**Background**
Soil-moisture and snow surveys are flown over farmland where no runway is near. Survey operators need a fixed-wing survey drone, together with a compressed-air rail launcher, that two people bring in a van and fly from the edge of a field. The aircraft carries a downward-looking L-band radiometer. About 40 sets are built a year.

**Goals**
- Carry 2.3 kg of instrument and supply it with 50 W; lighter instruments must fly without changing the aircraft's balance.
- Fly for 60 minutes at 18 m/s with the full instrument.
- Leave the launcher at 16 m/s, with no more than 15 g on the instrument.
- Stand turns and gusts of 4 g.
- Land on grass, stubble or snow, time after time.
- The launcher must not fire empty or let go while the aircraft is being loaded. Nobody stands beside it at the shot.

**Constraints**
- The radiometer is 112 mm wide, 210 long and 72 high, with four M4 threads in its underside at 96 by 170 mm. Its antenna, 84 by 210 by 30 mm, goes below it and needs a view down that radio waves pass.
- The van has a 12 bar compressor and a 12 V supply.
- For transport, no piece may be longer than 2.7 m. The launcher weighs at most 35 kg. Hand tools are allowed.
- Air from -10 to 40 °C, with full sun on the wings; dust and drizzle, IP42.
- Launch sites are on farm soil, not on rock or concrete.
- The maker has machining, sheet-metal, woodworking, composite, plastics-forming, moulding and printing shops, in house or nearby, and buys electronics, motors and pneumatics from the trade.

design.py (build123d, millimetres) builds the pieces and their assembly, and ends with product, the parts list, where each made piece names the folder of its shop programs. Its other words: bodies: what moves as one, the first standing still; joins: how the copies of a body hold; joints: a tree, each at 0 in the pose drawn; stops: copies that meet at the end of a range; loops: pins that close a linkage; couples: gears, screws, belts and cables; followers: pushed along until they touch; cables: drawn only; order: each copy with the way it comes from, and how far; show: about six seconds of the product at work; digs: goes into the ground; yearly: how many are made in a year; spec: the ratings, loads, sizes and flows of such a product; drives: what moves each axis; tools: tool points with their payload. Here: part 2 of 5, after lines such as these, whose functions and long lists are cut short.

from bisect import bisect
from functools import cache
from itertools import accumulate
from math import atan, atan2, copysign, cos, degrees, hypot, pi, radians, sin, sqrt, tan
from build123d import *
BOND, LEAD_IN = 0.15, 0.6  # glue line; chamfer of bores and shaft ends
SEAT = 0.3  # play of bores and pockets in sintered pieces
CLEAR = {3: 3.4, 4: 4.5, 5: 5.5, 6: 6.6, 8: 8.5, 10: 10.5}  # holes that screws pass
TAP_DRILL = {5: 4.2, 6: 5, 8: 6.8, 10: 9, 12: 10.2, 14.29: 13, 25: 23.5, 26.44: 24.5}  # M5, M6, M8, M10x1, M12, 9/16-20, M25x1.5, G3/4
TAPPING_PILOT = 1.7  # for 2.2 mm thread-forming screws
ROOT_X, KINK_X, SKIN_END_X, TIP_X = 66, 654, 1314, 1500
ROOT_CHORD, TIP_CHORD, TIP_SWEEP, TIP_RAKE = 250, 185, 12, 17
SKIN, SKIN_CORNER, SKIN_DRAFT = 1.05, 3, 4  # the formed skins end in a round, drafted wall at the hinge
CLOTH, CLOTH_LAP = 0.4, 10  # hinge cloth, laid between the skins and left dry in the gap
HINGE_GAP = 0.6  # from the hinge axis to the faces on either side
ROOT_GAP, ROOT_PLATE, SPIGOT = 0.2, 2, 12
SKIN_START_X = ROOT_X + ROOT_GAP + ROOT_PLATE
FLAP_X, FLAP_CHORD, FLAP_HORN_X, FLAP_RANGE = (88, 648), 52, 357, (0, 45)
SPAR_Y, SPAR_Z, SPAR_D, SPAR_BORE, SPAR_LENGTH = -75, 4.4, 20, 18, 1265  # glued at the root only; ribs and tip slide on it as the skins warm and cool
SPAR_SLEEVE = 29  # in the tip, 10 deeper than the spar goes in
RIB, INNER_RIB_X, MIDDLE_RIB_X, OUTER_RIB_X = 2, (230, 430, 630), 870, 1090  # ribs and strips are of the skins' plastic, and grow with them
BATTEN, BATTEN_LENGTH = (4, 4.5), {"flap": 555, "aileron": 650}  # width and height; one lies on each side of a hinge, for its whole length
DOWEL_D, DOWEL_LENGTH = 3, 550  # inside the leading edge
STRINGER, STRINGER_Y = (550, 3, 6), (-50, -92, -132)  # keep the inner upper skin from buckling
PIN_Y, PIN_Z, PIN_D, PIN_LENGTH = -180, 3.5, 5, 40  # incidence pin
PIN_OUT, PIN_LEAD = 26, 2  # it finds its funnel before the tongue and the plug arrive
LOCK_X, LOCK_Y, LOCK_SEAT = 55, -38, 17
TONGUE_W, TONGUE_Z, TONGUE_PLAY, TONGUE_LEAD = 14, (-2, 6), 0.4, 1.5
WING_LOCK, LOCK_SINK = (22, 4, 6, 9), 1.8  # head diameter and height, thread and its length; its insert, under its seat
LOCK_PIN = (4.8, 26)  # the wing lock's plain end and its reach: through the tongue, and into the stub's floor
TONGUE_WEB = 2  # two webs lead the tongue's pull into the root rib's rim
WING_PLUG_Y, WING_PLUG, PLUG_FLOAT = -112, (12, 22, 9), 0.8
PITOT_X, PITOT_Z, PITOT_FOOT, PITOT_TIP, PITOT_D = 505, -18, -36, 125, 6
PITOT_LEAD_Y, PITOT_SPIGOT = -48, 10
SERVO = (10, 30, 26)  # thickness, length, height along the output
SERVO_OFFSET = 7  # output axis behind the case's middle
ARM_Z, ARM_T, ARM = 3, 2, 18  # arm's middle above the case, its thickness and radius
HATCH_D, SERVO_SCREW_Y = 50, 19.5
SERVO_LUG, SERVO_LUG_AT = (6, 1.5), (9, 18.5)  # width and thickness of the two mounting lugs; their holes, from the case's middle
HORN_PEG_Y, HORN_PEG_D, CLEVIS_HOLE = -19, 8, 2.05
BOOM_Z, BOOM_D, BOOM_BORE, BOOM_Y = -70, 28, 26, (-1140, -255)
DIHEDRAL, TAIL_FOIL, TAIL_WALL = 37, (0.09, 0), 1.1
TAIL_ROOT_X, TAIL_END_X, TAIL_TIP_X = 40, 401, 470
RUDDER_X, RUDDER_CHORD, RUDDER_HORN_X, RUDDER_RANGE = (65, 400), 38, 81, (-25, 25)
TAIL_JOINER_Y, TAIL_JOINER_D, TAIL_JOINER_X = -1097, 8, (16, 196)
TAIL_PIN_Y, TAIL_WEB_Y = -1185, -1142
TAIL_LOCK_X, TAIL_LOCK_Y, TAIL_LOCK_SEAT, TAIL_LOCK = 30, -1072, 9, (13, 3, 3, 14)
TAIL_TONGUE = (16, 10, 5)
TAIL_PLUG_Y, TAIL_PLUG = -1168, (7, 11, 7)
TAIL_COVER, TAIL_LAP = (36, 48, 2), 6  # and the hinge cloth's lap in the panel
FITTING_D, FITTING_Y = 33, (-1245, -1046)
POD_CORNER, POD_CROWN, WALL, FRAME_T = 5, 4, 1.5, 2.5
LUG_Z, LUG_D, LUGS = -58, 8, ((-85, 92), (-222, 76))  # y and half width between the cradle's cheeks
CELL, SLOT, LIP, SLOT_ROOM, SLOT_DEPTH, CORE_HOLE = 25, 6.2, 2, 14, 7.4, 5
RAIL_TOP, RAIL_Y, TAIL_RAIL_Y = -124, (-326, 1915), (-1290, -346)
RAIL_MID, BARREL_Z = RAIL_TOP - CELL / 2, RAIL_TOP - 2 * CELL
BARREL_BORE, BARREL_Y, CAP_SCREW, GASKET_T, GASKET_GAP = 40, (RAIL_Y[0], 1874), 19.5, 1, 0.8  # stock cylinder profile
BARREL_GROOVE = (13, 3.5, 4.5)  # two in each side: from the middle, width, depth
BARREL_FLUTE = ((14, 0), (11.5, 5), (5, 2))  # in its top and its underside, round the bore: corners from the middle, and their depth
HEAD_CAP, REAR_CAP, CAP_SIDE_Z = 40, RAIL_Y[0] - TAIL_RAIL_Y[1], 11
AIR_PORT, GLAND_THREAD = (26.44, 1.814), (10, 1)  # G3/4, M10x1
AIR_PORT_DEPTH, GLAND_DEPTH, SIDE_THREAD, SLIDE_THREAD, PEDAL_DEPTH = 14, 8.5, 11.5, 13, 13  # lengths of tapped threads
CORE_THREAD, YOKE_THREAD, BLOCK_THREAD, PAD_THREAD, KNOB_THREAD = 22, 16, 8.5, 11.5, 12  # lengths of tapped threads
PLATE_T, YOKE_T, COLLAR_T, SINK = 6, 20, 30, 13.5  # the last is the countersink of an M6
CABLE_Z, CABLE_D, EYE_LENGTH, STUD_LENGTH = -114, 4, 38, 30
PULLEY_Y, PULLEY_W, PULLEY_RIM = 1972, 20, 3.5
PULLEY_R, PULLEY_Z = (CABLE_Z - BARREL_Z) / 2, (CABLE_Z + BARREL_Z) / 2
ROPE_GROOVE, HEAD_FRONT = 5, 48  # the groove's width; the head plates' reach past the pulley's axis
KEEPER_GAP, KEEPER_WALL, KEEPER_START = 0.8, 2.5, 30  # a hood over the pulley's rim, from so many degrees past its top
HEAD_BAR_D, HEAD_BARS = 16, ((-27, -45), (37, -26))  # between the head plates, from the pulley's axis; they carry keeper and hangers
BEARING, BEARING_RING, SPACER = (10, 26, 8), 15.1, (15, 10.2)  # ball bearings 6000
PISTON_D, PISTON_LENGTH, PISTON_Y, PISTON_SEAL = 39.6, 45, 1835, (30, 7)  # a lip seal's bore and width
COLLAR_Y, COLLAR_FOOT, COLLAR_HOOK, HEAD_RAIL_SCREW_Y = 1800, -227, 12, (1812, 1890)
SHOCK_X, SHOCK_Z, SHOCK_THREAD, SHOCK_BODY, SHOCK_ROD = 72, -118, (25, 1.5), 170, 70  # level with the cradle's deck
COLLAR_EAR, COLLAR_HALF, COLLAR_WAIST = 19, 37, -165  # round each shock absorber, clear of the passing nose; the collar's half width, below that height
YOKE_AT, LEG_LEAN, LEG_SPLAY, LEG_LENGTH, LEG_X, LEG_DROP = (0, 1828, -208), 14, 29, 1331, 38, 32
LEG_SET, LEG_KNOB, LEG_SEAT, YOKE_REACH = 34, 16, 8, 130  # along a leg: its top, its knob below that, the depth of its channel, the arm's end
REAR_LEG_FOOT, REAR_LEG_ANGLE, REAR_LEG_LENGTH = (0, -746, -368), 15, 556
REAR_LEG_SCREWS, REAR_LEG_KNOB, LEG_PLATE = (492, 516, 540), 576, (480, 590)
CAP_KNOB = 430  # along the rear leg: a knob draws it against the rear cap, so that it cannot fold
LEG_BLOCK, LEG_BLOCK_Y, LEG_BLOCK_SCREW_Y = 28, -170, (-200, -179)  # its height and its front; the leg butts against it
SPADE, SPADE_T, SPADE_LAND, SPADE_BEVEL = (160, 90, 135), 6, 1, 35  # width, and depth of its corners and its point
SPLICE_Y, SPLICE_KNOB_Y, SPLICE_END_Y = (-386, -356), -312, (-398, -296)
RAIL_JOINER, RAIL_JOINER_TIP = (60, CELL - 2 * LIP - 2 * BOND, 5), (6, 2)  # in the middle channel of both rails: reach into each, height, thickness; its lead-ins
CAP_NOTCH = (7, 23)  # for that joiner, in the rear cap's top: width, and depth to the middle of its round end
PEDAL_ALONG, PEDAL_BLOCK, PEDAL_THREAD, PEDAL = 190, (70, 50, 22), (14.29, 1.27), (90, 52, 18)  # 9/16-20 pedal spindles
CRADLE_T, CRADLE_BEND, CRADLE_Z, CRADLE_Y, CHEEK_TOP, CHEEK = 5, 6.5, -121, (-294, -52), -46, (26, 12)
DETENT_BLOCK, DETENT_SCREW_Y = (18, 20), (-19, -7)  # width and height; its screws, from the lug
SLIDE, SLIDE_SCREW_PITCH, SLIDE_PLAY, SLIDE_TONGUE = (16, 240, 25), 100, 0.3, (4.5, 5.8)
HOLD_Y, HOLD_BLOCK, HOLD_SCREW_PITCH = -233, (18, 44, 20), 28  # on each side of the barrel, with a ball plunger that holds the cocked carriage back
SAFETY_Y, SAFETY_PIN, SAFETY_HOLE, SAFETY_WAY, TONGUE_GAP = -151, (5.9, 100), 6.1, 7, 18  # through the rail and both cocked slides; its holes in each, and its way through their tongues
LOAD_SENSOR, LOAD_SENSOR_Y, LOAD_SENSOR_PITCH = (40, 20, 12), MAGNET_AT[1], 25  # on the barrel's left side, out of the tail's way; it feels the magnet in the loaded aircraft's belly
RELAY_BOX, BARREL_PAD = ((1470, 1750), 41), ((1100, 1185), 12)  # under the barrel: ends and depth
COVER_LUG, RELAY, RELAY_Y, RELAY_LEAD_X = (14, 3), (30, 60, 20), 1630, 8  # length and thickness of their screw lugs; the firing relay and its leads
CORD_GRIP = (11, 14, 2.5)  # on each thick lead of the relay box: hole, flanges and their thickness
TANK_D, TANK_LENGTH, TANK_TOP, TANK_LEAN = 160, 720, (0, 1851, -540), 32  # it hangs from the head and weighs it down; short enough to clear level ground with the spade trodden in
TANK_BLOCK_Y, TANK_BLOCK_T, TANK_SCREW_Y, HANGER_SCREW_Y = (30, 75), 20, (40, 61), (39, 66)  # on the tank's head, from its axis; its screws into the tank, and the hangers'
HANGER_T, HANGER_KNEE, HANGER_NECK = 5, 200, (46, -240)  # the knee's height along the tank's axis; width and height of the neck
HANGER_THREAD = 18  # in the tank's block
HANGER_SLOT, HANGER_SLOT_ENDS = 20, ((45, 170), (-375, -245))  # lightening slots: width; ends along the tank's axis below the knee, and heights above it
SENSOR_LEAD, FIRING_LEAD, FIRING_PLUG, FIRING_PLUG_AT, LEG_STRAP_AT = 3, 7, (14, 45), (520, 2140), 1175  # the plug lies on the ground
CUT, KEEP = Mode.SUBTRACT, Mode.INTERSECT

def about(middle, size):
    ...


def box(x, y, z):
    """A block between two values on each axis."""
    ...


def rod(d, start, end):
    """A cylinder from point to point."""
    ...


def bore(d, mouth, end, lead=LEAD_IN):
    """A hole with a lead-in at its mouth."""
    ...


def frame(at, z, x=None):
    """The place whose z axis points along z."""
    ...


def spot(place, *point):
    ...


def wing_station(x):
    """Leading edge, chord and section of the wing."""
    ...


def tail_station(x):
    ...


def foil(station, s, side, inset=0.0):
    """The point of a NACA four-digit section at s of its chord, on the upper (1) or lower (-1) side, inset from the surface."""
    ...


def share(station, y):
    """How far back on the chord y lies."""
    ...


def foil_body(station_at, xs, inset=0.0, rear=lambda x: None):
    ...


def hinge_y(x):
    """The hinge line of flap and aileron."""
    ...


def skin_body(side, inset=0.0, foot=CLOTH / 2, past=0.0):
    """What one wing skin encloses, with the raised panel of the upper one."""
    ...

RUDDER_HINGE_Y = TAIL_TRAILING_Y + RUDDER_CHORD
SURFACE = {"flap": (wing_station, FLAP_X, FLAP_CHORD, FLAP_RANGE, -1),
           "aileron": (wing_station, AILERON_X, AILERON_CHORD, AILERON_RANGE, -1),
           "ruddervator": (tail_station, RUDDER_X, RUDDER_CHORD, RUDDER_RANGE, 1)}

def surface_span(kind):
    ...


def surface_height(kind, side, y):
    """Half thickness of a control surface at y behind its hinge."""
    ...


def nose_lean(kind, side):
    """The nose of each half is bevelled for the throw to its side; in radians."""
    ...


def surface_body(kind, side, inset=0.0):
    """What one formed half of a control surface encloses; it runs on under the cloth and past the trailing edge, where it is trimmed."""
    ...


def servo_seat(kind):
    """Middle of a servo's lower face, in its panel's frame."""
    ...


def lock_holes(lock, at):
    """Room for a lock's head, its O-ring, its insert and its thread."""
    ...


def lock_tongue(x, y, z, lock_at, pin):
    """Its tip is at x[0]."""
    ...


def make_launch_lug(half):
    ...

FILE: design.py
def make_front_lug():
    """It reaches past the cheeks, over the balls that hold it back."""
    return make_launch_lug(LUGS[0][1] + CRADLE_T + DETENT_BLOCK[0] - 3)


def make_rear_lug():
    return make_launch_lug(LUGS[1][1] + CRADLE_T + 2)


def lock_shank(thread, length, pin=None):
    """(radius, z) from the tip up to the head."""
    if not pin:
        return [(thread / 2 - 0.4, -length), (thread / 2, 0.4 - length), (thread / 2, 0)]
    r, reach = pin[0] / 2, pin[1]
    return [(r - LEAD_IN, -reach), (r, LEAD_IN - reach), (r, -length), (thread / 2, thread / 2 - r - length), (thread / 2, 0)]


def make_lock_screw(head_d, head_h, thread, length, pin=None):
    shank = lock_shank(thread, length, pin)
    with BuildPart() as screw:
        with BuildSketch(Plane.XZ):
            Polygon((0, shank[0][1]), *shank, (head_d / 2, 0), (head_d / 2, head_h - 0.4), (head_d / 2 - 0.4, head_h), (0, head_h), align=None)
        revolve(axis=Axis.Z)
    return screw.part


def make_wing_lock():
    """A steel pin, borne above and below the tongue, which pulls on it with 300 N at launch; its thread only keeps it in."""
    return make_lock_screw(*WING_LOCK, LOCK_PIN)


def make_tail_lock():
    return make_lock_screw(*TAIL_LOCK)


# ---------------------------------------------------------------- wing

def handed(part, hand):
    return part if hand > 0 else mirror(part, Plane.YZ, mode=Mode.PRIVATE)


def skin_holes(side, hand):
    """(x, y, diameter) of the servo hatches and the pitot's lead."""
    holes = [(*tuple(servo_seat(kind).position)[:2], HATCH_D) for kind in ("flap", "aileron")] + [(PITOT_X, PITOT_LEAD_Y, PITOT_SPIGOT)] * (hand > 0)
    return holes if side < 0 else []


def make_wing_skin(side, hand):
    with BuildPart() as skin:
        add(skin_body(side))
        add(skin_body(side, SKIN, -1.5, 1), mode=CUT)
        for x, y, d in skin_holes(side, hand):
            add(rod(d, (x, y, -20), (x, y, 0)), mode=CUT)
    return handed(skin.part, hand)


def make_upper_skin_right():
    return make_wing_skin(1, 1)


def make_upper_skin_left():
    return make_wing_skin(1, -1)


def make_lower_skin_right():
    return make_wing_skin(-1, 1)


def make_lower_skin_left():
    return make_wing_skin(-1, -1)


def rib_end(x):
    """Ribs stop short of hinge cloth and batten."""
    return hinge_y(x) + CLOTH_LAP + 3


def make_root_rib(hand):
    face, inner = ROOT_X + ROOT_GAP, SKIN_START_X + SPIGOT
    deep, wide, high = WING_PLUG
    with BuildPart() as rib:
        add(foil_body(wing_station, (face, FLAP_X[0] - 2)))
        add(box((SKIN_START_X - BOND, 100), (5, hinge_y(face) + HINGE_GAP - 0.7), (-20, 30)), mode=CUT)
        add(foil_body(wing_station, (SKIN_START_X - 1, inner), SKIN + BOND, rib_end))
        webs = [box((face, inner), about(y, TONGUE_WEB), (-20, 30)) for y in about(LOCK_Y, TONGUE_W - TONGUE_WEB)]
        add(foil_body(wing_station, (SKIN_START_X, inner + 1), SKIN + 1.6, lambda x: rib_end(x) + 1.5).cut(*webs), mode=CUT)
        add([rod(SPAR_D + 3.5, (face + 1, SPAR_Y, SPAR_Z), (inner + 10, SPAR_Y, SPAR_Z)), rod(PIN_D + 3.5, (face + 1, PIN_Y, PIN_Z), (inner, PIN_Y, PIN_Z)),
             box((face + 1, face + deep), about(WING_PLUG_Y, wide + 4), about(SPAR_Z, high + 4)),
             lock_tongue((LOCK_X - 8, face + 1), about(LOCK_Y, TONGUE_W), TONGUE_Z, (LOCK_X, LOCK_Y), LOCK_PIN[0])])
        add([rod(SPAR_D + SEAT, (SKIN_START_X, SPAR_Y, SPAR_Z), (100, SPAR_Y, SPAR_Z)), bore(SPAR_BORE + 0.4, (face, SPAR_Y, SPAR_Z), (70, SPAR_Y, SPAR_Z)),
             rod(PIN_D + SEAT, (60, PIN_Y, PIN_Z), (90, PIN_Y, PIN_Z)), box((60, 90), about(WING_PLUG_Y, wide + SEAT), about(SPAR_Z, high + SEAT))], mode=CUT)
    return handed(rib.part, hand)


def make_root_rib_right():
    return make_root_rib(1)


def make_root_rib_left():
    return make_root_rib(-1)


def stringer_seat(y):
    """Where a stringer's back lies on the upper skin: y and z, and its lean."""
    station = wing_station(ROOT_X)
    front, at, rear = (foil(station, share(station, y + step), 1, SKIN + BOND) for step in (1, 0, -1))
    return (at.Y, at.Z), degrees(atan2(front.Z - rear.Z, front.Y - rear.Y))


def make_rib(x):
    station = wing_station(x + RIB / 2)
    first, last = 0.03, share(station, rib_end(x))
    with BuildPart() as rib:
        with BuildSketch(Plane.YZ):
            with BuildLine():
                upper, lower = ([tuple(foil(station, (sqrt(first) + (sqrt(last) - sqrt(first)) * k / 12) ** 2, side, SKIN + BOND))[1:] for k in range(13)] for side in (1, -1))
                for points in (upper, lower):
                    for k in range(0, 12, 2):
                        ThreePointArc(*points[k:k + 3])
                Line(upper[0], lower[0])
                Line(upper[-1], lower[-1])
            make_face()
            with Locations((SPAR_Y, SPAR_Z)):
                Circle((SPAR_D + SEAT) / 2, mode=CUT)
            with Locations((WING_PLUG_Y - 5, SPAR_Z)):
                SlotOverall(48, 9, mode=CUT)
            with Locations((-45, SPAR_Z - 0.8)):
                SlotOverall(26, 9, mode=CUT)
            for at, lean in map(stringer_seat, STRINGER_Y if x < KINK_X else ()):
                with Locations(at):
                    Rectangle(STRINGER[1] + BOND, 2 * STRINGER[2] + BOND, rotation=lean, mode=CUT)
        extrude(amount=RIB / 2, both=True)
    return rib.part


def make_inner_rib():
    return make_rib(INNER_RIB_X[0])


def make_middle_rib():
    return make_rib(MIDDLE_RIB_X)


def make_outer_rib():
    return make_rib(OUTER_RIB_X)


def batten_outline(kind):
    """Its rear fits the wing's wall and its front the surface's nose, so it serves on both sides of the hinge."""
    wide, high = BATTEN
    rise = high - CLOTH / 2
    return [(-wide / 2, CLOTH / 2), (wide / 2, CLOTH / 2), (wide / 2 - rise * tan(nose_lean(kind, 1)), high), (rise * tan(radians(SKIN_DRAFT)) - wide / 2, high)]


def make_batten(kind):
    with BuildPart() as batten:
        with BuildSketch(Plane.YZ):
            Polygon(*batten_outline(kind), align=None)
        extrude(amount=BATTEN_LENGTH[kind] / 2, both=True)
    return batten.part


def make_hinge_batten():
    return make_batten("flap")


def make_aileron_batten():
    return make_batten("aileron")


def make_stringer():
    with BuildPart() as stringer:
        Box(*STRINGER, align=(Align.CENTER, Align.CENTER, Align.MAX))
    return stringer.part


def make_edge_dowel():
    with BuildPart() as dowel:
        Cylinder(DOWEL_D / 2, DOWEL_LENGTH)
    return dowel.part


def make_wing_tip(hand):
    """Sintered: a formed skin cannot close the thin trailing edge and the tip"""
    start, inner = SKIN_END_X + BOND, SKIN_END_X - SPIGOT
    _, leading, chord, _ = wing_station(TIP_X)
    with BuildPart() as tip:
        add(foil_body(wing_station, (start, TIP_X + TIP_RAKE + 5)))
        with BuildSketch() as plan:
            Polygon((inner, 10), (inner, -250), (TIP_X - 4, leading - chord - 40), (TIP_X + TIP_RAKE, leading + 0.5), (TIP_X - 30, leading + 1.5), align=None)
            fillet(plan.vertices().sort_by(Axis.X)[-1], 16)
        extrude(amount=30, both=True, mode=KEEP)
        add(foil_body(wing_station, (start, inner), SKIN + BOND, rib_end) + foil_body(wing_station, (start, start + 1), 0.5, rib_end))
        rooms = ((start + 3, start + 90), (start + 91.5, TIP_X - 3))
        solid = [box((start + 8, TIP_X), about(SPAR_Y, 1.5), (-20, 30)), box((start, start + SPAR_SLEEVE + 1.5), about(SPAR_Y, SPAR_D + 3), (-20, 30))]
        add([foil_body(wing_station, xs, 1.2, lambda x: hinge_y(x) - 10).cut(*solid) for xs in rooms], mode=CUT)
        add(foil_body(wing_station, (inner - 1, start - 1), SKIN + 1.5, lambda x: rib_end(x) + 1.5), mode=CUT)
        add(box((inner - 1, start - 1), about(SPAR_Y, SPAR_D), (-20, 30)), mode=CUT)
        add([rod(SPAR_D + SEAT, (inner - 1, SPAR_Y, SPAR_Z), (start + SPAR_SLEEVE, SPAR_Y, SPAR_Z)), *(rod(11, (inner, y, 3.5), (start + 95, y, 3.5)) for y in (-45, -105, -125))], mode=CUT)
    return handed(tip.part, hand)


def make_wing_tip_right():
    return make_wing_tip(1)


def make_wing_tip_left():
    return make_wing_tip(-1)


def make_surface_half(kind, side, hand=1):
    """One of the two skins of a control surface, with the hinge cloth between them; it grows with heat as the panel that it hinges on does."""
    with BuildPart() as half:
        add(surface_body(kind, side))
        add(surface_body(kind, side, SKIN), mode=CUT)
        add(box((-TIP_X, TIP_X), (-SURFACE[kind][2], 10), (side * CLOTH / 2, side * 20)), mode=KEEP)
        add(rod(HORN_PEG_D, (0, HORN_PEG_Y, -15), (0, HORN_PEG_Y, 15)), mode=CUT)
    return handed(half.part, hand)


def make_flap_top_right():
    return make_surface_half("flap", 1, 1)


def make_flap_top_left():
    return make_surface_half("flap", 1, -1)


def make_flap_bottom_right():
    return make_surface_half("flap", -1, 1)


def make_flap_bottom_left():
    return make_surface_half("flap", -1, -1)


def make_aileron_top_right():
    return make_surface_half("aileron", 1, 1)


def make_aileron_top_left():
    return make_surface_half("aileron", 1, -1)


def make_aileron_bottom_right():
    return make_surface_half("aileron", -1, 1)


def make_aileron_bottom_left():
    return make_surface_half("aileron", -1, -1)


def make_ruddervator_half_a():
    return make_surface_half("ruddervator", 1)


def make_ruddervator_half_b():
    return make_surface_half("ruddervator", -1)


def make_hinge_cloth(kind):
    start, end = surface_span(kind)
    chord, lap = SURFACE[kind][2], TAIL_LAP if kind == "ruddervator" else CLOTH_LAP
    with BuildPart() as cloth:
        with BuildSketch(Plane.XY.offset(-CLOTH / 2)):
            with Locations(((start + end) / 2, (lap - chord) / 2)):
                Rectangle(end - start, chord + lap)
            with Locations((0, HORN_PEG_Y)):
                Circle(HORN_PEG_D / 2, mode=CUT)
        extrude(amount=CLOTH)
    return cloth.part


def make_flap_cloth():
    return make_hinge_cloth("flap")


def make_aileron_cloth():
    return make_hinge_cloth("aileron")


def make_ruddervator_cloth():
    return make_hinge_cloth("ruddervator")


def make_horn(kind):
    """Its hole lies parallel to the hinge; its peg goes through the surface and shows as a dot on the other side."""
    side = SURFACE[kind][4]
    foot = [(y, side * (surface_height(kind, side, y) + BOND)) for y in (HORN_PEG_Y + 9, HORN_PEG_Y - 9)]
    with BuildPart() as horn:
        with BuildSketch(Plane.YZ):
            Polygon(*foot, *((y, z + side * 1.5) for y, z in foot[::-1]), align=None)
        extrude(amount=7, both=True)
        with BuildSketch(Plane.YZ):
            with BuildLine():
                Polyline(*((y, z + side) for y, z in foot))
                CenterArc((0, side * ARM), 3.5, 0, 360)
            make_hull()
            with Locations((0, side * ARM)):
                Circle(CLEVIS_HOLE / 2, mode=CUT)
        extrude(amount=ARM_T / 2, both=True)
        add(rod(HORN_PEG_D - SEAT, (0, HORN_PEG_Y, side * (surface_height(kind, side, HORN_PEG_Y) + 0.8)), (0, HORN_PEG_Y, -side * (surface_height(kind, -side, HORN_PEG_Y) + 0.8))))
    return horn.part


def make_flap_horn():
    return make_horn("flap")


def make_aileron_horn():
    return make_horn("aileron")


def make_ruddervator_horn():
    return make_horn("ruddervator")


LUG_FACE = (SERVO[0] + SERVO_LUG[1]) / 2  # where a servo's lugs bear, above its lower face


def lug_pockets(x):
    """Ways for a servo's two lugs, and the pilot holes of their screws."""
    wide, y = SERVO_LUG[0] + 2 * SEAT, SERVO_LUG_AT[1]
    return [box(about(x, wide), about(0, 2 * y + wide), (-5, LUG_FACE)), *(rod(TAPPING_PILOT, (x, at, 0), (x, at, LUG_FACE + 5.6)) for at in (-y, y))]


def make_servo_frame():
    thick, length, height = SERVO
    with BuildPart() as servo_frame:
        with BuildSketch():
            Circle(HATCH_D / 2 + 6)
        extrude(amount=1.5)
        with BuildSketch():
            RectangleRounded(height + 3.3, length + 3.3, 1.5)
            SlotCenterToCenter(2 * SERVO_SCREW_Y, 6, rotation=90)
        extrude(amount=thick + 1.2)
        with BuildSketch(Plane.XY.offset(LUG_FACE)):
            with GridLocations(2 * SERVO_LUG_AT[0], 0, 2, 1):
                SlotCenterToCenter(2 * SERVO_LUG_AT[1], SERVO_LUG[0], rotation=90)
        extrude(amount=thick + 1.2 - LUG_FACE)
        add([box(about(0, height + SEAT), about(0, length + SEAT), (-1, thick + SEAT / 2)), box((-19, 19), (-14, 9), (-1, thick + SEAT / 2)),
             *lug_pockets(SERVO_LUG_AT[0]), *lug_pockets(-SERVO_LUG_AT[0])], mode=CUT)
        with GridLocations(0, 2 * SERVO_SCREW_Y, 1, 2):
            Hole(TAPPING_PILOT / 2, 20)
    return servo_frame.part


def make_servo_cover():
    with BuildPart() as cover:
        with BuildSketch():
            Circle(HATCH_D / 2 - 0.5)
            with Locations((SERVO[2] / 2 + ARM_Z, -3.5)):
                RectangleRounded(ARM_T + 1, 23, 1, mode=CUT)
            with GridLocations(0, 2 * SERVO_SCREW_Y, 1, 2):
                Circle(1.25, mode=CUT)
        extrude(amount=0.5, both=True)
    return cover.part


def make_pitot_pylon():
    station = wing_station(PITOT_X)
    with BuildPart() as pylon:
        with BuildSketch(Plane.YZ):
            with BuildLine():
                seat = Spline(*[tuple(foil(station, s, -1, -2 * BOND))[1:] for s in (0.06, 0.1, 0.15, 0.2, 0.26)])
                Polyline(seat @ 1, ((seat @ 1).X + 10, PITOT_Z - 5), ((seat @ 0).X, PITOT_Z - 5), seat @ 0)
            make_face()
        extrude(amount=6, both=True)
        fillet(pylon.edges().filter_by(Axis.Y).group_by(Axis.Z)[0], 4)
        add(rod(PITOT_SPIGOT - SEAT, (0, PITOT_LEAD_Y, PITOT_Z), (0, PITOT_LEAD_Y, -7.5)))
        add([bore(PITOT_D + SEAT, (0, (seat @ 0).X, PITOT_Z), (0, PITOT_FOOT, PITOT_Z)), rod(6, (0, PITOT_LEAD_Y, PITOT_Z), (0, PITOT_LEAD_Y, 0)),
             box((-2.5, 2.5), (PITOT_FOOT + 1, PITOT_LEAD_Y), (PITOT_Z - 2.5, PITOT_Z + 5.5))], mode=CUT)
    return pylon.part


# ---------------------------------------------------------------- tail

def make_tail_fitting():
    rear, front = FITTING_Y
    deep, wide, high = TAIL_PLUG
    with BuildPart() as fitting:
        with BuildSketch(Plane.YZ):
            with BuildLine():
                cone = Spline((BOOM_Y[0] - 5, FITTING_D / 2), (rear, 5), tangents=((-1, 0), (-1, -0.2)))
                Polyline(cone @ 1, (rear, 0), (front, 0), (front, BOOM_D / 2 + 1.2), (front - 8, FITTING_D / 2), cone @ 0)
            make_face()
        revolve(axis=Axis.Y)
        stubs, pockets = [], []
        for sx in (1, -1):
            place, end = Rot(0, -sx * DIHEDRAL, 0), TAIL_ROOT_X - ROOT_GAP
            room = foil_body(tail_station, (FITTING_D / 2 + 1.5, end + 1), WALL, lambda x: RUDDER_HINGE_Y - 15)  # solid only round lock, joiner, plug and pin
            stub = foil_body(tail_station, (2, end)) - [room & box((0, TAIL_TIP_X), y, (-10, 10)) for y in ((TAIL_JOINER_Y - 7, TAIL_PLUG_Y + 8), (TAIL_PIN_Y - 5, rear))]
            stubs += [place * handed(stub, sx), place * rod(TAIL_LOCK[0] - 1, (sx * TAIL_LOCK_X, TAIL_LOCK_Y, 0), (sx * TAIL_LOCK_X, TAIL_LOCK_Y, TAIL_LOCK_SEAT))]
            pockets += [place * rod(TAIL_JOINER_D + SEAT, (sx * TAIL_JOINER_X[0], TAIL_JOINER_Y, 0), (sx * 45, TAIL_JOINER_Y, 0)),
                        place * rod(PIN_D + SEAT, (sx * (TAIL_ROOT_X + PIN_OUT - PIN_LENGTH), TAIL_PIN_Y, 0), (sx * 45, TAIL_PIN_Y, 0)),
                        place * box((sx * (TAIL_ROOT_X - TAIL_TONGUE[0] - 0.5), sx * 45), *(about(at, size + 2 * TONGUE_PLAY) for at, size in zip((TAIL_LOCK_Y, 0), TAIL_TONGUE[1:]))),
                        *(place * hole for hole in lock_holes(TAIL_LOCK, (sx * TAIL_LOCK_X, TAIL_LOCK_Y, TAIL_LOCK_SEAT))),
                        place * box((sx * (end - deep), sx * 45), about(TAIL_PLUG_Y, wide + SEAT), about(0, high + SEAT)),
                        place * box((sx * 6, sx * (end - deep + 1)), (TAIL_PLUG_Y - 3, TAIL_PLUG_Y + 20), about(0, high - 0.5))]
        add(stubs)
        add([*pockets, bore(BOOM_D + SEAT, (0, front, 0), (0, BOOM_Y[0], 0), LEAD_IN / 2), rod(BOOM_BORE - 2, (0, BOOM_Y[0] - 30, 0), (0, BOOM_Y[0] + 1, 0)),
             Solid.make_cone(BOOM_BORE / 2 - 1, 3, BOOM_Y[0] - 30 - rear + 1, Plane((0, BOOM_Y[0] - 30, 0), z_dir=(0, -1, 0)))], mode=CUT)
    return fitting.part

def make_tail_panel(hand):
    seat, (thick, length, height) = servo_seat("ruddervator"), SERVO
    wall_y, (deep, wide, high) = RUDDER_HINGE_Y + HINGE_GAP, TAIL_PLUG
    bay = seat.position
    with BuildPart() as panel:
        add(foil_body(tail_station, (TAIL_ROOT_X, TAIL_END_X)))
        add(box((RUDDER_X[0] - 1, 420), (wall_y, -1260), (-10, 10)), mode=CUT)
        # rooms between ribs and the web; servo bay, joiner sleeve and root stay solid round them
        solid = [box((0, bay.X + 24), (bay.Y - 57, bay.Y + 27), (-10, 10)), box((0, TAIL_JOINER_X[1] + 3), about(TAIL_JOINER_Y, TAIL_JOINER_D + 2.5), (-10, 10)),
                 box((0, TAIL_END_X - 12.5), about(TAIL_WEB_Y, 1.5), (-10, 10))]
        ribs = (TAIL_ROOT_X + 2, 140, 225, 310, TAIL_END_X - 13, TAIL_END_X + 2)
        add([foil_body(tail_station, (a + 1.2, b), TAIL_WALL, lambda x: wall_y + 7.5).cut(*solid) for a, b in zip(ribs, ribs[1:])], mode=CUT)
        add([rod(7, (bay.X + 30, y, 0), (TAIL_END_X - 10, y, 0)) for y in (-1130, -1165)] + [rod(6, (60, -1072, 0), (230, -1090, 0))], mode=CUT)
        add(box((RUDDER_X[0] - 0.5, 420), (wall_y - 1, wall_y + TAIL_LAP), (-10, CLOTH / 2)), mode=CUT)  # rebate for the hinge cloth and its strip
        # servo pocket from below, slot for its arm, cover seat, way for its lead
        add([seat * pocket for pocket in lug_pockets(SERVO_LUG_AT[0])], mode=CUT)
        add([seat * box(about(0, height + SEAT), about(0, length + SEAT), (-5, thick + SEAT / 2)), seat * box((0, height / 2 + ARM_Z + 2), (-13, -1), (-5, thick)),
             seat * box(about(height / 2 + ARM_Z, ARM_T + 1), about(-SERVO_OFFSET, 18), (0, 20)),
             seat * box(about(1, TAIL_COVER[0] + 0.6), about(0, TAIL_COVER[1] + 0.6), (-6, 0)),
             *(seat * rod(TAPPING_PILOT, (0, y, -1), (0, y, 8)) for y in (-SERVO_SCREW_Y, SERVO_SCREW_Y)),
             box((TAIL_ROOT_X + deep, TAIL_ROOT_X + deep + 14), (TAIL_PLUG_Y - 3, bay.Y - 10), about(0, high - 0.5))], mode=CUT)
        # root: tongue for the lock, holes for joiner, pin and plug
        add(lock_tongue((TAIL_ROOT_X - TAIL_TONGUE[0], TAIL_ROOT_X + 1), about(TAIL_LOCK_Y, TAIL_TONGUE[1]), about(0, TAIL_TONGUE[2]), (TAIL_LOCK_X, TAIL_LOCK_Y), TAIL_LOCK[2]))
        add([bore(TAIL_JOINER_D + SEAT, (TAIL_ROOT_X, TAIL_JOINER_Y, 0), (TAIL_JOINER_X[1] + 5, TAIL_JOINER_Y, 0)),
             bore(PIN_D + SEAT, (TAIL_ROOT_X, TAIL_PIN_Y, 0), (TAIL_ROOT_X + PIN_OUT + 1, TAIL_PIN_Y, 0), PIN_LEAD),
             box((30, TAIL_ROOT_X + deep + 0.1), about(TAIL_PLUG_Y, wide + SEAT), about(0, high + SEAT))], mode=CUT)
    return handed(panel.part, hand)


def make_tail_panel_right():
    return make_tail_panel(1)


def make_tail_panel_left():
    return make_tail_panel(-1)


def make_hinge_strip(hand):
    """Glued into the panel's rebate, over the hinge cloth"""
    wall_y = RUDDER_HINGE_Y + HINGE_GAP
    with BuildPart() as strip:
        add(foil_body(tail_station, (RUDDER_X[0], TAIL_END_X)))
        add(box((0, TAIL_TIP_X), (wall_y, wall_y + TAIL_LAP - BOND), (-10, -CLOTH / 2)), mode=KEEP)
    return handed(strip.part, hand)


def make_hinge_strip_right():
    return make_hinge_strip(1)


def make_hinge_strip_left():
    return make_hinge_strip(-1)


def make_tail_tip():
    """A piece of its own: the whole panel is longer than the printer's room"""
    start, rear = TAIL_END_X + 0.1, RUDDER_HINGE_Y + 9
    with BuildPart() as tip:
        add(foil_body(tail_station, (start, TAIL_TIP_X)))
        add(foil_body(tail_station, (start - 10, start + 1), TAIL_WALL + 0.25, lambda x: rear).cut(box((380, 420), (tail_station(start)[1] - 5, -1000), (-9, 9))))
        add(foil_body(tail_station, (start + 2, TAIL_TIP_X - 1.5), TAIL_WALL, lambda x: rear - 20), mode=CUT)
        add(box((380, start + 3), (rear + 12, tail_station(start)[1] - 18), (-2.8, 2.8)), mode=CUT)
    return tip.part


def make_tail_cover():
    with BuildPart() as cover:
        with BuildSketch():
            with Locations((1, 0)):
                RectangleRounded(*TAIL_COVER[:2], 2)
            with GridLocations(0, 2 * SERVO_SCREW_Y, 1, 2):
                Circle(1.25, mode=CUT)
        extrude(amount=TAIL_COVER[2] / 2, both=True)
    return cover.part


# ---------------------------------------------------------------- launcher

def slotted_outline(cells):
    """Corners of a slotted profile, so many cells wide, anticlockwise."""
    slot = [(SLOT / 2, 0), (SLOT / 2, LIP), (SLOT_ROOM / 2, LIP), (SLOT_ROOM / 2, 2 * LIP), (SLOT_ROOM / 2 + 2 * LIP - SLOT_DEPTH, SLOT_DEPTH)]
    slot = [*((-u, v) for u, v in slot), *slot[::-1]]
    corners = []
    for turn, count, depth in ((0, cells, 1), (90, 1, cells), (180, cells, 1), (270, 1, cells)):
        side = [(1 - count * CELL / 2, 0), *((u + (k - (count - 1) / 2) * CELL, v) for k in range(count) for u, v in slot), (count * CELL / 2 - 1, 0)]
        corners += [tuple(Vector(u, v - depth * CELL / 2).rotate(Axis.Z, turn))[:2] for u, v in side]
    return corners


def slotted_cores(cells):
    return [((k - (cells - 1) / 2) * CELL, 0) for k in range(cells)]


SLOTTED_VOID = [(sx * x, sy * y) for sx, sy in ((1, 1), (-1, 1), (-1, -1), (1, -1)) for x, y in ((7.4, 3.6), (3.5, 7.5), (3.5, 10.5))[::sx * sy]]


def make_slotted(cells, length, *holes):
    with BuildPart() as profile:
        with BuildSketch():
            Polygon(*slotted_outline(cells), align=None)
            with Locations(*slotted_cores(cells)):
                Circle(CORE_HOLE / 2, mode=CUT)
            if cells == 2:
                Polygon(*SLOTTED_VOID, align=None, mode=CUT)
        extrude(amount=length)
        for hole in holes:
            add(hole, mode=CUT)
    return profile.part


def core_threads():
    """M6 in both cores, at the start of a profile."""
    return [rod(6, (x, y, 0), (x, y, CORE_THREAD)) for x, y in slotted_cores(2)]


def make_rail():
    along = SAFETY_Y - RAIL_Y[0]
    return make_slotted(2, RAIL_Y[1] - RAIL_Y[0], *core_threads(), rod(SAFETY_HOLE, (-CELL, 0, along), (CELL, 0, along)))


def make_tail_rail():
    return make_slotted(2, TAIL_RAIL_Y[1] - TAIL_RAIL_Y[0])


def make_rear_leg():
    return make_slotted(2, REAR_LEG_LENGTH, *core_threads(), rod(CLEAR[6], (0, -CELL, CAP_KNOB), (0, CELL, CAP_KNOB)))


def make_front_leg():
    return make_slotted(1, LEG_LENGTH, rod(CLEAR[6], (0, -CELL, LEG_KNOB), (0, CELL, LEG_KNOB)))


SPADE_POINT = [(SPADE[0] / 2, SPADE[1]), (0, SPADE[2]), (-SPADE[0] / 2, SPADE[1])]


def make_spade():
    """Square to the rear leg, along which the recoil comes down; y runs into the ground."""
    right = [(CELL, -CELL / 2), (CELL, CELL / 2), (SPADE[0] / 2, CELL), SPADE_POINT[0]]
    with BuildPart() as spade:
        with BuildSketch() as outline:
            Polygon(*right, SPADE_POINT[1], *((-x, y) for x, y in right[::-1]), align=None)
            fillet(outline.vertices().filter_by_position(Axis.Y, -CELL, CELL), 5)
            with Locations(*slotted_cores(2)):
                Circle(CLEAR[6] / 2, mode=CUT)
        extrude(amount=SPADE_T)
        for start, end in zip(SPADE_POINT, SPADE_POINT[1:]):
            along = (Vector(end) - Vector(start)).normalized()
            rise = Vector(0, 0, 1).rotate(Axis((0, 0, 0), along), SPADE_BEVEL)
            split(bisect_by=Plane((*start, SPADE_LAND), z_dir=rise), keep=Keep.BOTTOM)
    return spade.part


CAP_SCREWS = [(x, y) for x in (-CAP_SCREW, CAP_SCREW) for y in (-CAP_SCREW, CAP_SCREW)]
BARREL_LENGTH, BARREL_THREAD = BARREL_Y[1] - BARREL_Y[0], 17
BARREL_SIDE = [(CELL, 1.5 - CELL), *((CELL - deep, middle + step * BARREL_GROOVE[1] / 2) for middle in (-BARREL_GROOVE[0], BARREL_GROOVE[0])
                                     for step, deep in ((-1, 0), (-1, BARREL_GROOVE[2]), (1, BARREL_GROOVE[2]), (1, 0))), (CELL, CELL - 1.5), (CELL - 1.5, CELL),
               *((sx * x, CELL - deep) for sx in (1, -1) for x, deep in BARREL_FLUTE[::sx]), (1.5 - CELL, CELL)]
BARREL_OUTLINE = [(way * x, way * y) for way in (1, -1) for x, y in BARREL_SIDE]
LEG_BLOCK_SCREWS = [(x, y) for x in (-CAP_SCREW, CAP_SCREW) for y in LEG_BLOCK_SCREW_Y]
LUG_SCREWS = {cover: [(x, end + sy * COVER_LUG[0] / 2) for x in (-CAP_SCREW, CAP_SCREW) for end, sy in zip(cover[0], (1, -1))] for cover in (RELAY_BOX, BARREL_PAD)}
HOLD_SCREWS = [(y, BARREL_Z + CAP_SCREW) for y in about(HOLD_Y, HOLD_SCREW_PITCH)]
SENSOR_SCREWS = [(y, BARREL_Z + CAP_SCREW) for y in about(LOAD_SENSOR_Y, LOAD_SENSOR_PITCH)]
# Mouth and way of the threads in the barrel's underside and sides
BARREL_THREADS = [*(((x, CELL, y - BARREL_Y[0]), (0, -1, 0)) for x, y in LEG_BLOCK_SCREWS + LUG_SCREWS[RELAY_BOX] + LUG_SCREWS[BARREL_PAD]),
                  *(((sx * CELL, BARREL_Z - z, y - BARREL_Y[0]), (-sx, 0, 0)) for sx, screws in ((1, HOLD_SCREWS), (-1, HOLD_SCREWS + SENSOR_SCREWS)) for y, z in screws)]
HEAD_CAP_Y = BARREL_Y[1] + GASKET_GAP
HEAD_CAP_SIDE, AIR_PORT_AT, AIR_ROOM, CABLE_WAY = (10, 30), 18, (20, 24), CABLE_D + 0.5


def tapped(d, depth, at, way, pitch=0.8):
    """A blind thread at its major diameter, and the tap drill's run-out and point below it."""
    core, past = TAP_DRILL[d], depth + 2.5 * pitch
    place = frame(at, way)
    return [place * rod(d, (0, 0, 0), (0, 0, depth)), place * rod(core, (0, 0, depth), (0, 0, past)),
            place * Solid.make_cone(core / 2, 0, core / 2 / tan(radians(59)), Plane((0, 0, past)))]


def make_barrel():
    """Its bore comes drawn to H11, and is anodised and greased; y is down."""
    with BuildPart() as barrel:
        with BuildSketch():
            Polygon(*BARREL_OUTLINE, align=None)
            Circle(BARREL_BORE / 2, mode=CUT)
        extrude(amount=BARREL_LENGTH)
        chamfer(barrel.edges().filter_by(GeomType.CIRCLE).sort_by(Axis.Z)[-1], LEAD_IN)  # for the piston's seal
        for z, way in ((0, 1), (BARREL_LENGTH, -1)):
            add([solid for x, y in CAP_SCREWS for solid in tapped(5, BARREL_THREAD, (x, y, z), (0, 0, way))], mode=CUT)
        add([solid for mouth, way in BARREL_THREADS for solid in tapped(5, BLOCK_THREAD, mouth, way)], mode=CUT)
    return barrel.part


RELAY_LEAD_Z = WALL + RELAY[2] / 2 - RELAY_BOX[1]


def make_barrel_cover(cover, *holes):
    """A tub with a lug at each end. Origin on the barrel's underside."""
    (rear, front), deep = cover
    long, thick = COVER_LUG
    with BuildPart() as tub:
        add(box((-CELL, CELL), (rear + long, front - long), (-deep, 0)))
        fillet(tub.edges().group_by(Axis.Z)[0], WALL)
        with BuildSketch():
            with Locations((0, (rear + front) / 2)):
                RectangleRounded(2 * CELL, front - rear, 3)
            with Locations(*LUG_SCREWS[cover]):
                Circle(CLEAR[5] / 2, mode=CUT)
        extrude(amount=-thick)
        add([box((WALL - CELL, CELL - WALL), (rear + long + WALL, front - long - WALL), (WALL - deep, 0)), *holes], mode=CUT)
    return tub.part


def make_relay_box():
    """The sensor's lead comes in behind; those of valve and supply leave in front"""
    rear, front = RELAY_BOX[0]
    return make_barrel_cover(RELAY_BOX, *(rod(d, (x, RELAY_Y, RELAY_LEAD_Z), (x, end, RELAY_LEAD_Z))
                                          for d, x, end in ((SENSOR_LEAD + SEAT, 0, rear), (CORD_GRIP[0], -RELAY_LEAD_X, front), (CORD_GRIP[0], RELAY_LEAD_X, front))))


def make_barrel_pad():
    """The barrel lies on it in its case."""
    return make_barrel_cover(BARREL_PAD)


def make_gasket():
    """1.6 N m on the cap's four screws squeezes it by a fifth."""
    with BuildPart() as gasket:
        with BuildSketch():
            RectangleRounded(2 * CELL - 0.4, 2 * CELL - 0.4, 2)
            Circle(BARREL_BORE / 2, mode=CUT)
            with Locations(*CAP_SCREWS):
                Circle(CLEAR[5] / 2, mode=CUT)
        extrude(amount=GASKET_T)
    return gasket.part


def make_head_cap():
    """z runs forward from the face on the barrel; -y is up."""
    with BuildPart() as cap:
        Box(2 * CELL, 2 * CELL, HEAD_CAP, align=(Align.CENTER, Align.CENTER, Align.MIN))
        add([rod(CLEAR[5], (x, y, 0), (x, y, HEAD_CAP)) for x, y in CAP_SCREWS], mode=CUT)
        add([rod(AIR_ROOM[0], (0, 0, 0), (0, 0, AIR_ROOM[1])), rod(CABLE_WAY, (0, 0, 0), (0, 0, HEAD_CAP))], mode=CUT)
        add(tapped(GLAND_THREAD[0], GLAND_DEPTH, (0, 0, HEAD_CAP), (0, 0, -1), GLAND_THREAD[1]), mode=CUT)
        add(tapped(AIR_PORT[0], AIR_PORT_DEPTH, (0, CELL, AIR_PORT_AT), (0, -1, 0), AIR_PORT[1]), mode=CUT)  # G3/4
        add([solid for sx in (1, -1) for z in HEAD_CAP_SIDE for solid in tapped(5, SIDE_THREAD, (sx * CELL, -CAP_SIDE_Z, z), (-sx, 0, 0))], mode=CUT)
    return cap.part


REAR_LEG = frame(REAR_LEG_FOOT, (0, cos(radians(REAR_LEG_ANGLE)), sin(radians(REAR_LEG_ANGLE))), (1, 0, 0))
REAR_CAP_FOOT = REAR_LEG_FOOT[2] - BARREL_Z + (RAIL_Y[0] - REAR_CAP / 2 - REAR_LEG_FOOT[1]) * tan(radians(REAR_LEG_ANGLE)) + CELL / 2 / cos(radians(REAR_LEG_ANGLE))
RAIL_SCREWS = [(x, RAIL_MID - BARREL_Z) for x, _ in slotted_cores(2)]
AT_REAR_CAP = frame((0, BARREL_Y[0], BARREL_Z), (0, -1, 0), (1, 0, 0))
AT_CAP_KNOB = REAR_LEG * frame((0, CELL / 2, CAP_KNOB), (0, 1, 0))
CAP_KNOB_THREAD = Plane(AT_REAR_CAP.inverse() * AT_CAP_KNOB * Pos(0, 0, -CELL))


def make_rear_cap():
    """Ties barrel and rail together, and is screwed down on the rear leg. z runs aft from the face on the barrel; y is up."""
    slope = REAR_CAP / 2 * tan(radians(REAR_LEG_ANGLE))
    with BuildPart() as cap:
        with BuildSketch(Plane.YZ):
            Polygon((REAR_CAP_FOOT + slope, 0), (2 * CELL, 0), (2 * CELL, REAR_CAP), (REAR_CAP_FOOT - slope, REAR_CAP), align=None)
        extrude(amount=CELL, both=True)
        add([rod(CLEAR[5], (x, y, 0), (x, y, REAR_CAP)) for x, y in CAP_SCREWS], mode=CUT)
        add([bore(CLEAR[6], (x, y, REAR_CAP), (x, y, 0), (SINK - CLEAR[6]) / 2) for x, y in RAIL_SCREWS], mode=CUT)
        with BuildSketch():
            with Locations((0, 2 * CELL)):
                SlotCenterToCenter(2 * CAP_NOTCH[1], CAP_NOTCH[0], rotation=90)
        extrude(amount=REAR_CAP, mode=CUT)
        add(rod(AIR_PORT[0], (0, 0, 0), (0, 0, REAR_CAP)), mode=CUT)  # G3/4 for the breather
        add(tapped(6, KNOB_THREAD, CAP_KNOB_THREAD.origin, -CAP_KNOB_THREAD.z_dir, 1), mode=CUT)
    return cap.part


LEG_BLOCK_Z = BARREL_Z - CELL - LEG_BLOCK / 2
LEG_END, LEG_KNOB_AT = (spot(REAR_LEG, 0, 0, along) for along in (REAR_LEG_LENGTH, REAR_LEG_KNOB))
LEG_BLOCK_REAR = LEG_END.Y - (LEG_BLOCK_Z - LEG_END.Z) * tan(radians(REAR_LEG_ANGLE))


def make_leg_block():
    """Under the barrel; it takes the rear leg's thrust and the knobs of its two plates."""
    half = LEG_BLOCK / 2
    slope = half * tan(radians(REAR_LEG_ANGLE))
    with BuildPart() as block:
        with BuildSketch(Plane.YZ):
            Polygon((LEG_BLOCK_REAR + slope, -half), (LEG_BLOCK_Y, -half), (LEG_BLOCK_Y, half), (LEG_BLOCK_REAR - slope, half), align=None)
        extrude(amount=CELL, both=True)
        add([rod(CLEAR[5], (x, y, -half), (x, y, half)) for x, y in LEG_BLOCK_SCREWS], mode=CUT)
        add([solid for sx in (1, -1) for solid in tapped(5, SIDE_THREAD, (sx * CELL, LEG_KNOB_AT.Y, LEG_KNOB_AT.Z - LEG_BLOCK_Z), (-sx, 0, 0))], mode=CUT)
    return block.part


PISTON_GROOVE, PISTON_THREAD = (PISTON_SEAL[0], PISTON_SEAL[1] + 0.3, 6), 18  # diameter, width, distance from the front


def make_piston():
    groove, wide, back = PISTON_GROOVE
    r = PISTON_D / 2
    with BuildPart() as piston:
        with BuildSketch(Plane.XZ):
            Polygon((0, 0), (0, -PISTON_LENGTH), (r - 1, -PISTON_LENGTH), (r, 1 - PISTON_LENGTH), (r, -back - wide), (groove / 2, -back - wide),
                    (groove / 2, -back), (r, -back), (r, -1), (r - 1, 0), align=None)
        revolve(axis=Axis.Z)
        add(tapped(8, PISTON_THREAD + 2, (0, 0, 0), (0, 0, -1), 1.25), mode=CUT)
    return piston.part


PULLEY_RIB, PULLEY_SEAT = 22, BEARING[1] - 0.01  # bore between the bearings, and their press fit


def make_pulley():
    seat, deep = PULLEY_SEAT, BEARING[2]
    half, r = PULLEY_W / 2, PULLEY_R + PULLEY_RIM
    with BuildPart() as pulley:
        with BuildSketch(Plane.XZ):
            side = [(PULLEY_RIB / 2, half - deep), (seat / 2, half - deep), (seat / 2, half - 0.5), (seat / 2 + 0.5, half), (r - 0.5, half), (r, half - 0.5)]
            Polygon(*((x, -z) for x, z in side), *side[::-1], align=None)
            with Locations((PULLEY_R + (ROPE_GROOVE - CABLE_D) / 2 + 5, 0)):
                SlotCenterToCenter(10, ROPE_GROOVE, mode=CUT)
        revolve(axis=Axis.Z)
    return pulley.part


def make_rope_keeper():
    """Leaves a slack rope no way out of the groove. Origin on the pulley's axis."""
    inner = PULLEY_R + PULLEY_RIM + KEEPER_GAP
    far = 2 * inner
    with BuildPart() as keeper:
        with BuildSketch(Plane.YZ):
            Circle(inner + KEEPER_WALL)
            Circle(inner, mode=CUT)
            Polygon((0, 0), (0, -far), (far, -far), (far, far / tan(radians(KEEPER_START))), align=None, mode=KEEP)
            with Locations((0, -inner)):
                Rectangle(-HEAD_BARS[0][0], KEEPER_WALL, align=Align.MAX)
            with Locations(*HEAD_BARS):
                Circle(HEAD_BAR_D / 2 + KEEPER_WALL)
                Circle((HEAD_BAR_D + SEAT) / 2, mode=CUT)
        extrude(amount=CELL - SEAT / 2, both=True)
    return keeper.part


def make_head_bar():
    with BuildPart() as bar:
        Cylinder(HEAD_BAR_D / 2, 2 * CELL)
        add([solid for sz in (1, -1) for solid in tapped(8, YOKE_THREAD, (0, 0, sz * CELL), (0, 0, -sz), 1.25)], mode=CUT)
    return bar.part


def make_spacer(length):
    with BuildPart() as spacer:
        with BuildSketch():
            Circle(SPACER[0] / 2)
            Circle(SPACER[1] / 2, mode=CUT)
        extrude(amount=length)
    return spacer.part


SPACER_LENGTH = {"outer": CELL - PULLEY_W / 2, "inner": PULLEY_W - 2 * BEARING[2]}


def make_outer_spacer():
    return make_spacer(SPACER_LENGTH["outer"])


def make_inner_spacer():
    return make_spacer(SPACER_LENGTH["inner"])


YOKE = Pos(YOKE_AT) * Rot(90 + LEG_LEAN, 0, 0)  # x across, y up, z to the rear
YOKE_TOP, YOKE_SIDE_Y, YOKE_SHOULDER, YOKE_ARM, YOKE_FLOOR = 7, (-2, -38), -60, 41, YOKE_T - LEG_SEAT
TIE_HOLE, TIE_HOLE_Y = 12, -78  # in the yoke's web, for the rope to the ground anchor
LEG_TOP = Pos(LEG_X, -LEG_DROP) * Rot(0, 0, LEG_SPLAY)  # the leg runs along -y
LEG_CHANNEL = CELL + 0.2


def side_view(place, *point):
    return tuple(spot(place, *point))[1:]


HEAD_SLOT_HOLES = [(y, RAIL_MID) for y in HEAD_RAIL_SCREW_Y]
HEAD_TAPPED_HOLES = [(HEAD_CAP_Y + z, BARREL_Z + CAP_SIDE_Z) for z in HEAD_CAP_SIDE]
YOKE_HOLES = [side_view(YOKE, 0, y, YOKE_T / 2) for y in YOKE_SIDE_Y]
HEAD_BAR_HOLES = [(PULLEY_Y + y, PULLEY_Z + z) for y, z in HEAD_BARS]
REAR_SLOT_HOLES = [(y, RAIL_MID) for y in SPLICE_Y] + [side_view(REAR_LEG, 0, 0, along) for along in REAR_LEG_SCREWS]


def make_head_plate():
    """Origin on the pulley's axis. A hook behind the collar's foot keeps the shock absorbers from tipping it."""
    top, foot, play = RAIL_TOP + 4, YOKE_SIDE_Y[1] - 13, 0.5
    hook_y, (hook_low, hook_high) = COLLAR_Y - COLLAR_T - COLLAR_HOOK, about(COLLAR_FOOT, 2 * COLLAR_HOOK)
    with BuildPart() as plate:
        with BuildSketch(Plane.YZ) as outline:
            with Locations((-PULLEY_Y, -PULLEY_Z)):
                Polygon((COLLAR_Y, top), (COLLAR_Y, hook_high), (hook_y, hook_high), (hook_y, hook_low), side_view(YOKE, 0, foot, YOKE_T + 8), side_view(YOKE, 0, foot, -8),
                        (HEAD_CAP_Y - 12, BARREL_Z - CELL), (PULLEY_Y - 12, BARREL_Z - CELL), (PULLEY_Y + HEAD_FRONT, PULLEY_Z - 36), (PULLEY_Y + HEAD_FRONT, top), align=None)
            fillet(outline.vertices(), 5)
            with Locations((COLLAR_Y - PULLEY_Y, COLLAR_FOOT - play - PULLEY_Z)):
                Rectangle(COLLAR_T + play, 2 * COLLAR_HOOK, align=(Align.MAX, Align.MIN), mode=CUT)
            for d, holes in ((10, [(PULLEY_Y, PULLEY_Z)]), (8, YOKE_HOLES + HEAD_BAR_HOLES), (5, HEAD_SLOT_HOLES + HEAD_TAPPED_HOLES)):
                with Locations(*[(y - PULLEY_Y, z - PULLEY_Z) for y, z in holes]):
                    Circle(CLEAR[d] / 2, mode=CUT)
        extrude(amount=PLATE_T / 2, both=True)
    return plate.part


TANK = Pos(TANK_TOP) * Rot(-TANK_LEAN, 0, 0)
HANGER_HOLES = [side_view(TANK, 0, y, TANK_BLOCK_T / 2) for y in HANGER_SCREW_Y]


def make_tank_hanger():
    """Two of them carry the tank, so that the hose carries nothing; they pass ahead of the valves and leave the hose nuts free."""
    (rear_y, rear_z), (front_y, front_z) = HEAD_BAR_HOLES
    (inner, outer), (wide, neck), rim = TANK_BLOCK_Y, HANGER_NECK, 11
    with BuildPart() as hanger:
        with BuildSketch(Plane.YZ) as outline:
            Polygon((front_y + rim, front_z + rim), (rear_y - rim, rear_z + rim), (rear_y - rim, rear_z - rim), (front_y + rim - wide, neck),
                    *(side_view(TANK, 0, y, z) for y, z in ((inner, HANGER_KNEE - rim), (inner, 1), (outer, 1), (outer, HANGER_KNEE))), align=None)
            fillet(outline.vertices(), 8)
            with Locations(*HEAD_BAR_HOLES, *HANGER_HOLES):
                Circle(CLEAR[8] / 2, mode=CUT)
            for first, last in ([side_view(TANK, 0, (inner + outer) / 2, z) for z in HANGER_SLOT_ENDS[0]], [(front_y + rim - wide / 2, z) for z in HANGER_SLOT_ENDS[1]]):
                SlotArc(Edge.make_line(first, last), HANGER_SLOT, mode=CUT)
        extrude(amount=HANGER_T / 2, both=True)
    return hanger.part


def make_tank_block():
    """Stays on the tank, and goes between the hangers. Origin on the tank's head."""
    half = CELL + PLATE_T
    with BuildPart() as block:
        add(box((-half, half), TANK_BLOCK_Y, (0, TANK_BLOCK_T)))
        add([rod(CLEAR[8], (0, y, 0), (0, y, TANK_BLOCK_T)) for y in TANK_SCREW_Y], mode=CUT)
        add([solid for sx in (1, -1) for y in HANGER_SCREW_Y for solid in tapped(8, HANGER_THREAD, (sx * half, y, TANK_BLOCK_T / 2), (-sx, 0, 0), 1.25)], mode=CUT)
    return block.part


def make_splice(ends, holes):
    """A strip that stays screwed to one profile, and is held to the next by a knob."""
    with BuildPart() as plate:
        with BuildSketch():
            with Locations((sum(ends) / 2, 0)):
                RectangleRounded(ends[1] - ends[0], CELL - 2, 4)
            with Locations(*[(along, 0) for along in holes]):
                Circle(CLEAR[5] / 2, mode=CUT)
        extrude(amount=PLATE_T / 2, both=True)
    return plate.part


def make_rear_plate():
    """Carries the tail rail, and stops the carriage."""
    return make_splice(SPLICE_END_Y, (*SPLICE_Y, SPLICE_KNOB_Y))


def make_rail_joiner():
    """Bonded in the rail; the tail rail slides onto it, and so bears the tail that dips at the start of a shot"""
    (reach, high, thick), (run, rise) = RAIL_JOINER, RAIL_JOINER_TIP
    half = REAR_CAP / 2 + reach
    end = [(half - run, -high / 2), (half, rise - high / 2), (half, high / 2 - rise), (half - run, high / 2)]
    with BuildPart() as joiner:
        with BuildSketch():
            Polygon(*end, *((-x, -y) for x, y in end), align=None)
        extrude(amount=thick / 2, both=True)
    return joiner.part


def make_leg_plate():
    return make_splice(LEG_PLATE, (*REAR_LEG_SCREWS, REAR_LEG_KNOB))


LEG_KNOBS = [(sx * p.X, p.Y) for p in [spot(LEG_TOP, 0, -LEG_SET - LEG_KNOB)] for sx in (1, -1)]


def yoke_face():
    half = YOKE_ARM / 2
    arm = ((half, 2 - LEG_SET), (half, -YOKE_REACH), (-half, -YOKE_REACH), (-half, YOKE_SHOULDER))
    right = [(CELL, YOKE_TOP), (CELL, YOKE_SHOULDER), *(tuple(spot(LEG_TOP, x, y))[:2] for x, y in arm)]
    with BuildSketch() as outline:
        Polygon(*((-x, y) for x, y in right), *right[::-1], align=None)
        fillet(outline.vertices().group_by(Axis.Y)[-1], 2)
        fillet(outline.vertices().filter_by_position(Axis.Y, -2 * YOKE_REACH, 0), 5.5)
    return outline.face()


def make_yoke():
    """Each leg lies in a channel, whose walls and floor take its bending; one knob keeps it there."""
    channel = LEG_TOP * box(about(0, LEG_CHANNEL), (-14, -YOKE_REACH - 1), (YOKE_FLOOR, YOKE_T))
    with BuildPart() as yoke:
        extrude(yoke_face(), YOKE_T, (0, 0, 1))
        add([channel, channel.mirror(Plane.YZ)], mode=CUT)
        add([rod(6, (x, y, 0), (x, y, YOKE_T)) for x, y in LEG_KNOBS], mode=CUT)
        add([bore(TIE_HOLE, (0, TIE_HOLE_Y, z), (0, TIE_HOLE_Y, YOKE_T / 2), 1.5) for z in (0, YOKE_T)], mode=CUT)
        add([solid for sx in (1, -1) for y in YOKE_SIDE_Y for solid in tapped(8, YOKE_THREAD, (sx * CELL, y, YOKE_T / 2), (-sx, 0, 0), 1.25)], mode=CUT)
    return yoke.part


COLLAR_RELIEF = 3.5  # radius of the window's corners, which bulge sideways


def collar_face():
    ear, half, deep = SHOCK_Z - RAIL_TOP, CELL + 0.4, 3 * CELL + 0.8
    r, flat = COLLAR_EAR, COLLAR_EAR / 2
    right = [(SHOCK_X - r - 5, PLATE_T), *((SHOCK_X + x, ear + y) for x, y in ((-flat, r), (flat, r), (r, flat), (r, -flat))),
             (COLLAR_HALF, COLLAR_WAIST - RAIL_TOP), (COLLAR_HALF, COLLAR_FOOT - RAIL_TOP)]
    with BuildSketch() as outline:
        Polygon(*((-x, y) for x, y in right), *right[::-1], align=None)
        fillet(outline.vertices(), 8)
        Rectangle(2 * half, deep, align=(Align.CENTER, Align.MAX), mode=CUT)
        with Locations((0, -deep / 2)):
            with GridLocations(2 * half, deep - 2 * COLLAR_RELIEF, 2, 2):
                Circle(COLLAR_RELIEF, mode=CUT)
    return outline.face()


def make_collar():
    """Carries both shock absorbers and bears on the head plates. Origin on the rail's top; x across, y up."""
    with BuildPart() as collar:
        extrude(collar_face(), COLLAR_T, (0, 0, 1))
        with GridLocations(2 * SHOCK_X, 0, 2, 1):
            with Locations((0, SHOCK_Z - RAIL_TOP, COLLAR_T)):
                Hole(SHOCK_THREAD[0] / 2)
        add([rod(CLEAR[5], (x, -1, COLLAR_T / 2), (x, PLATE_T, COLLAR_T / 2)) for x, _ in slotted_cores(2)], mode=CUT)
    return collar.part


PEDAL_SCREWS, PEDAL_FLOOR, PEDAL_BORE, PEDAL_CORNER = [(-CELL / 2, -16), (CELL / 2, 16)], 12, 11, 5


def make_pedal_block():
    wide, long, high = PEDAL_BLOCK
    with BuildPart() as block:
        with BuildSketch():
            RectangleRounded(wide, long, PEDAL_CORNER)
        extrude(amount=high)
        with Locations(*[(x, y, high) for x, y in PEDAL_SCREWS]):
            CounterBoreHole(CLEAR[5] / 2, PEDAL_BORE / 2, high - PEDAL_FLOOR)
        add([solid for sx in (1, -1) for solid in tapped(PEDAL_THREAD[0], PEDAL_DEPTH, (sx * wide / 2, 0, high / 2), (-sx, 0, 0), PEDAL_THREAD[1])], mode=CUT)
    return block.part


SLIDE_X, SLIDE_Y = CELL + SLIDE_PLAY + SLIDE[0] / 2, SPLICE_END_Y[1] + SLIDE[1] / 2
SLIDE_TONGUE_Z = RAIL_MID - CRADLE_Z + (SLIDE_TONGUE[1] - SLOT) / 2  # it rides on the slot's lower lip


HOLD_X, SLIDE_FOOT = CELL + HOLD_BLOCK[0] / 2, CRADLE_Z - SLIDE[2]
HOLD_BLOCK_Z = SLIDE_FOOT - 2 - HOLD_BLOCK[2] / 2
LOAD_SENSOR_Z = HOLD_BLOCK_Z + (HOLD_BLOCK[2] - LOAD_SENSOR[1]) / 2  # its top is level with the blocks', under the passing slide
# A slide has these holes in both halves, so that it serves on either side
SLIDE_SEATS, SLIDE_PIN_Y = [(HOLD_X - SLIDE_X, sy * (HOLD_Y - SLIDE_Y)) for sy in (1, -1)], [sy * (SAFETY_Y - SLIDE_Y) for sy in (1, -1)]
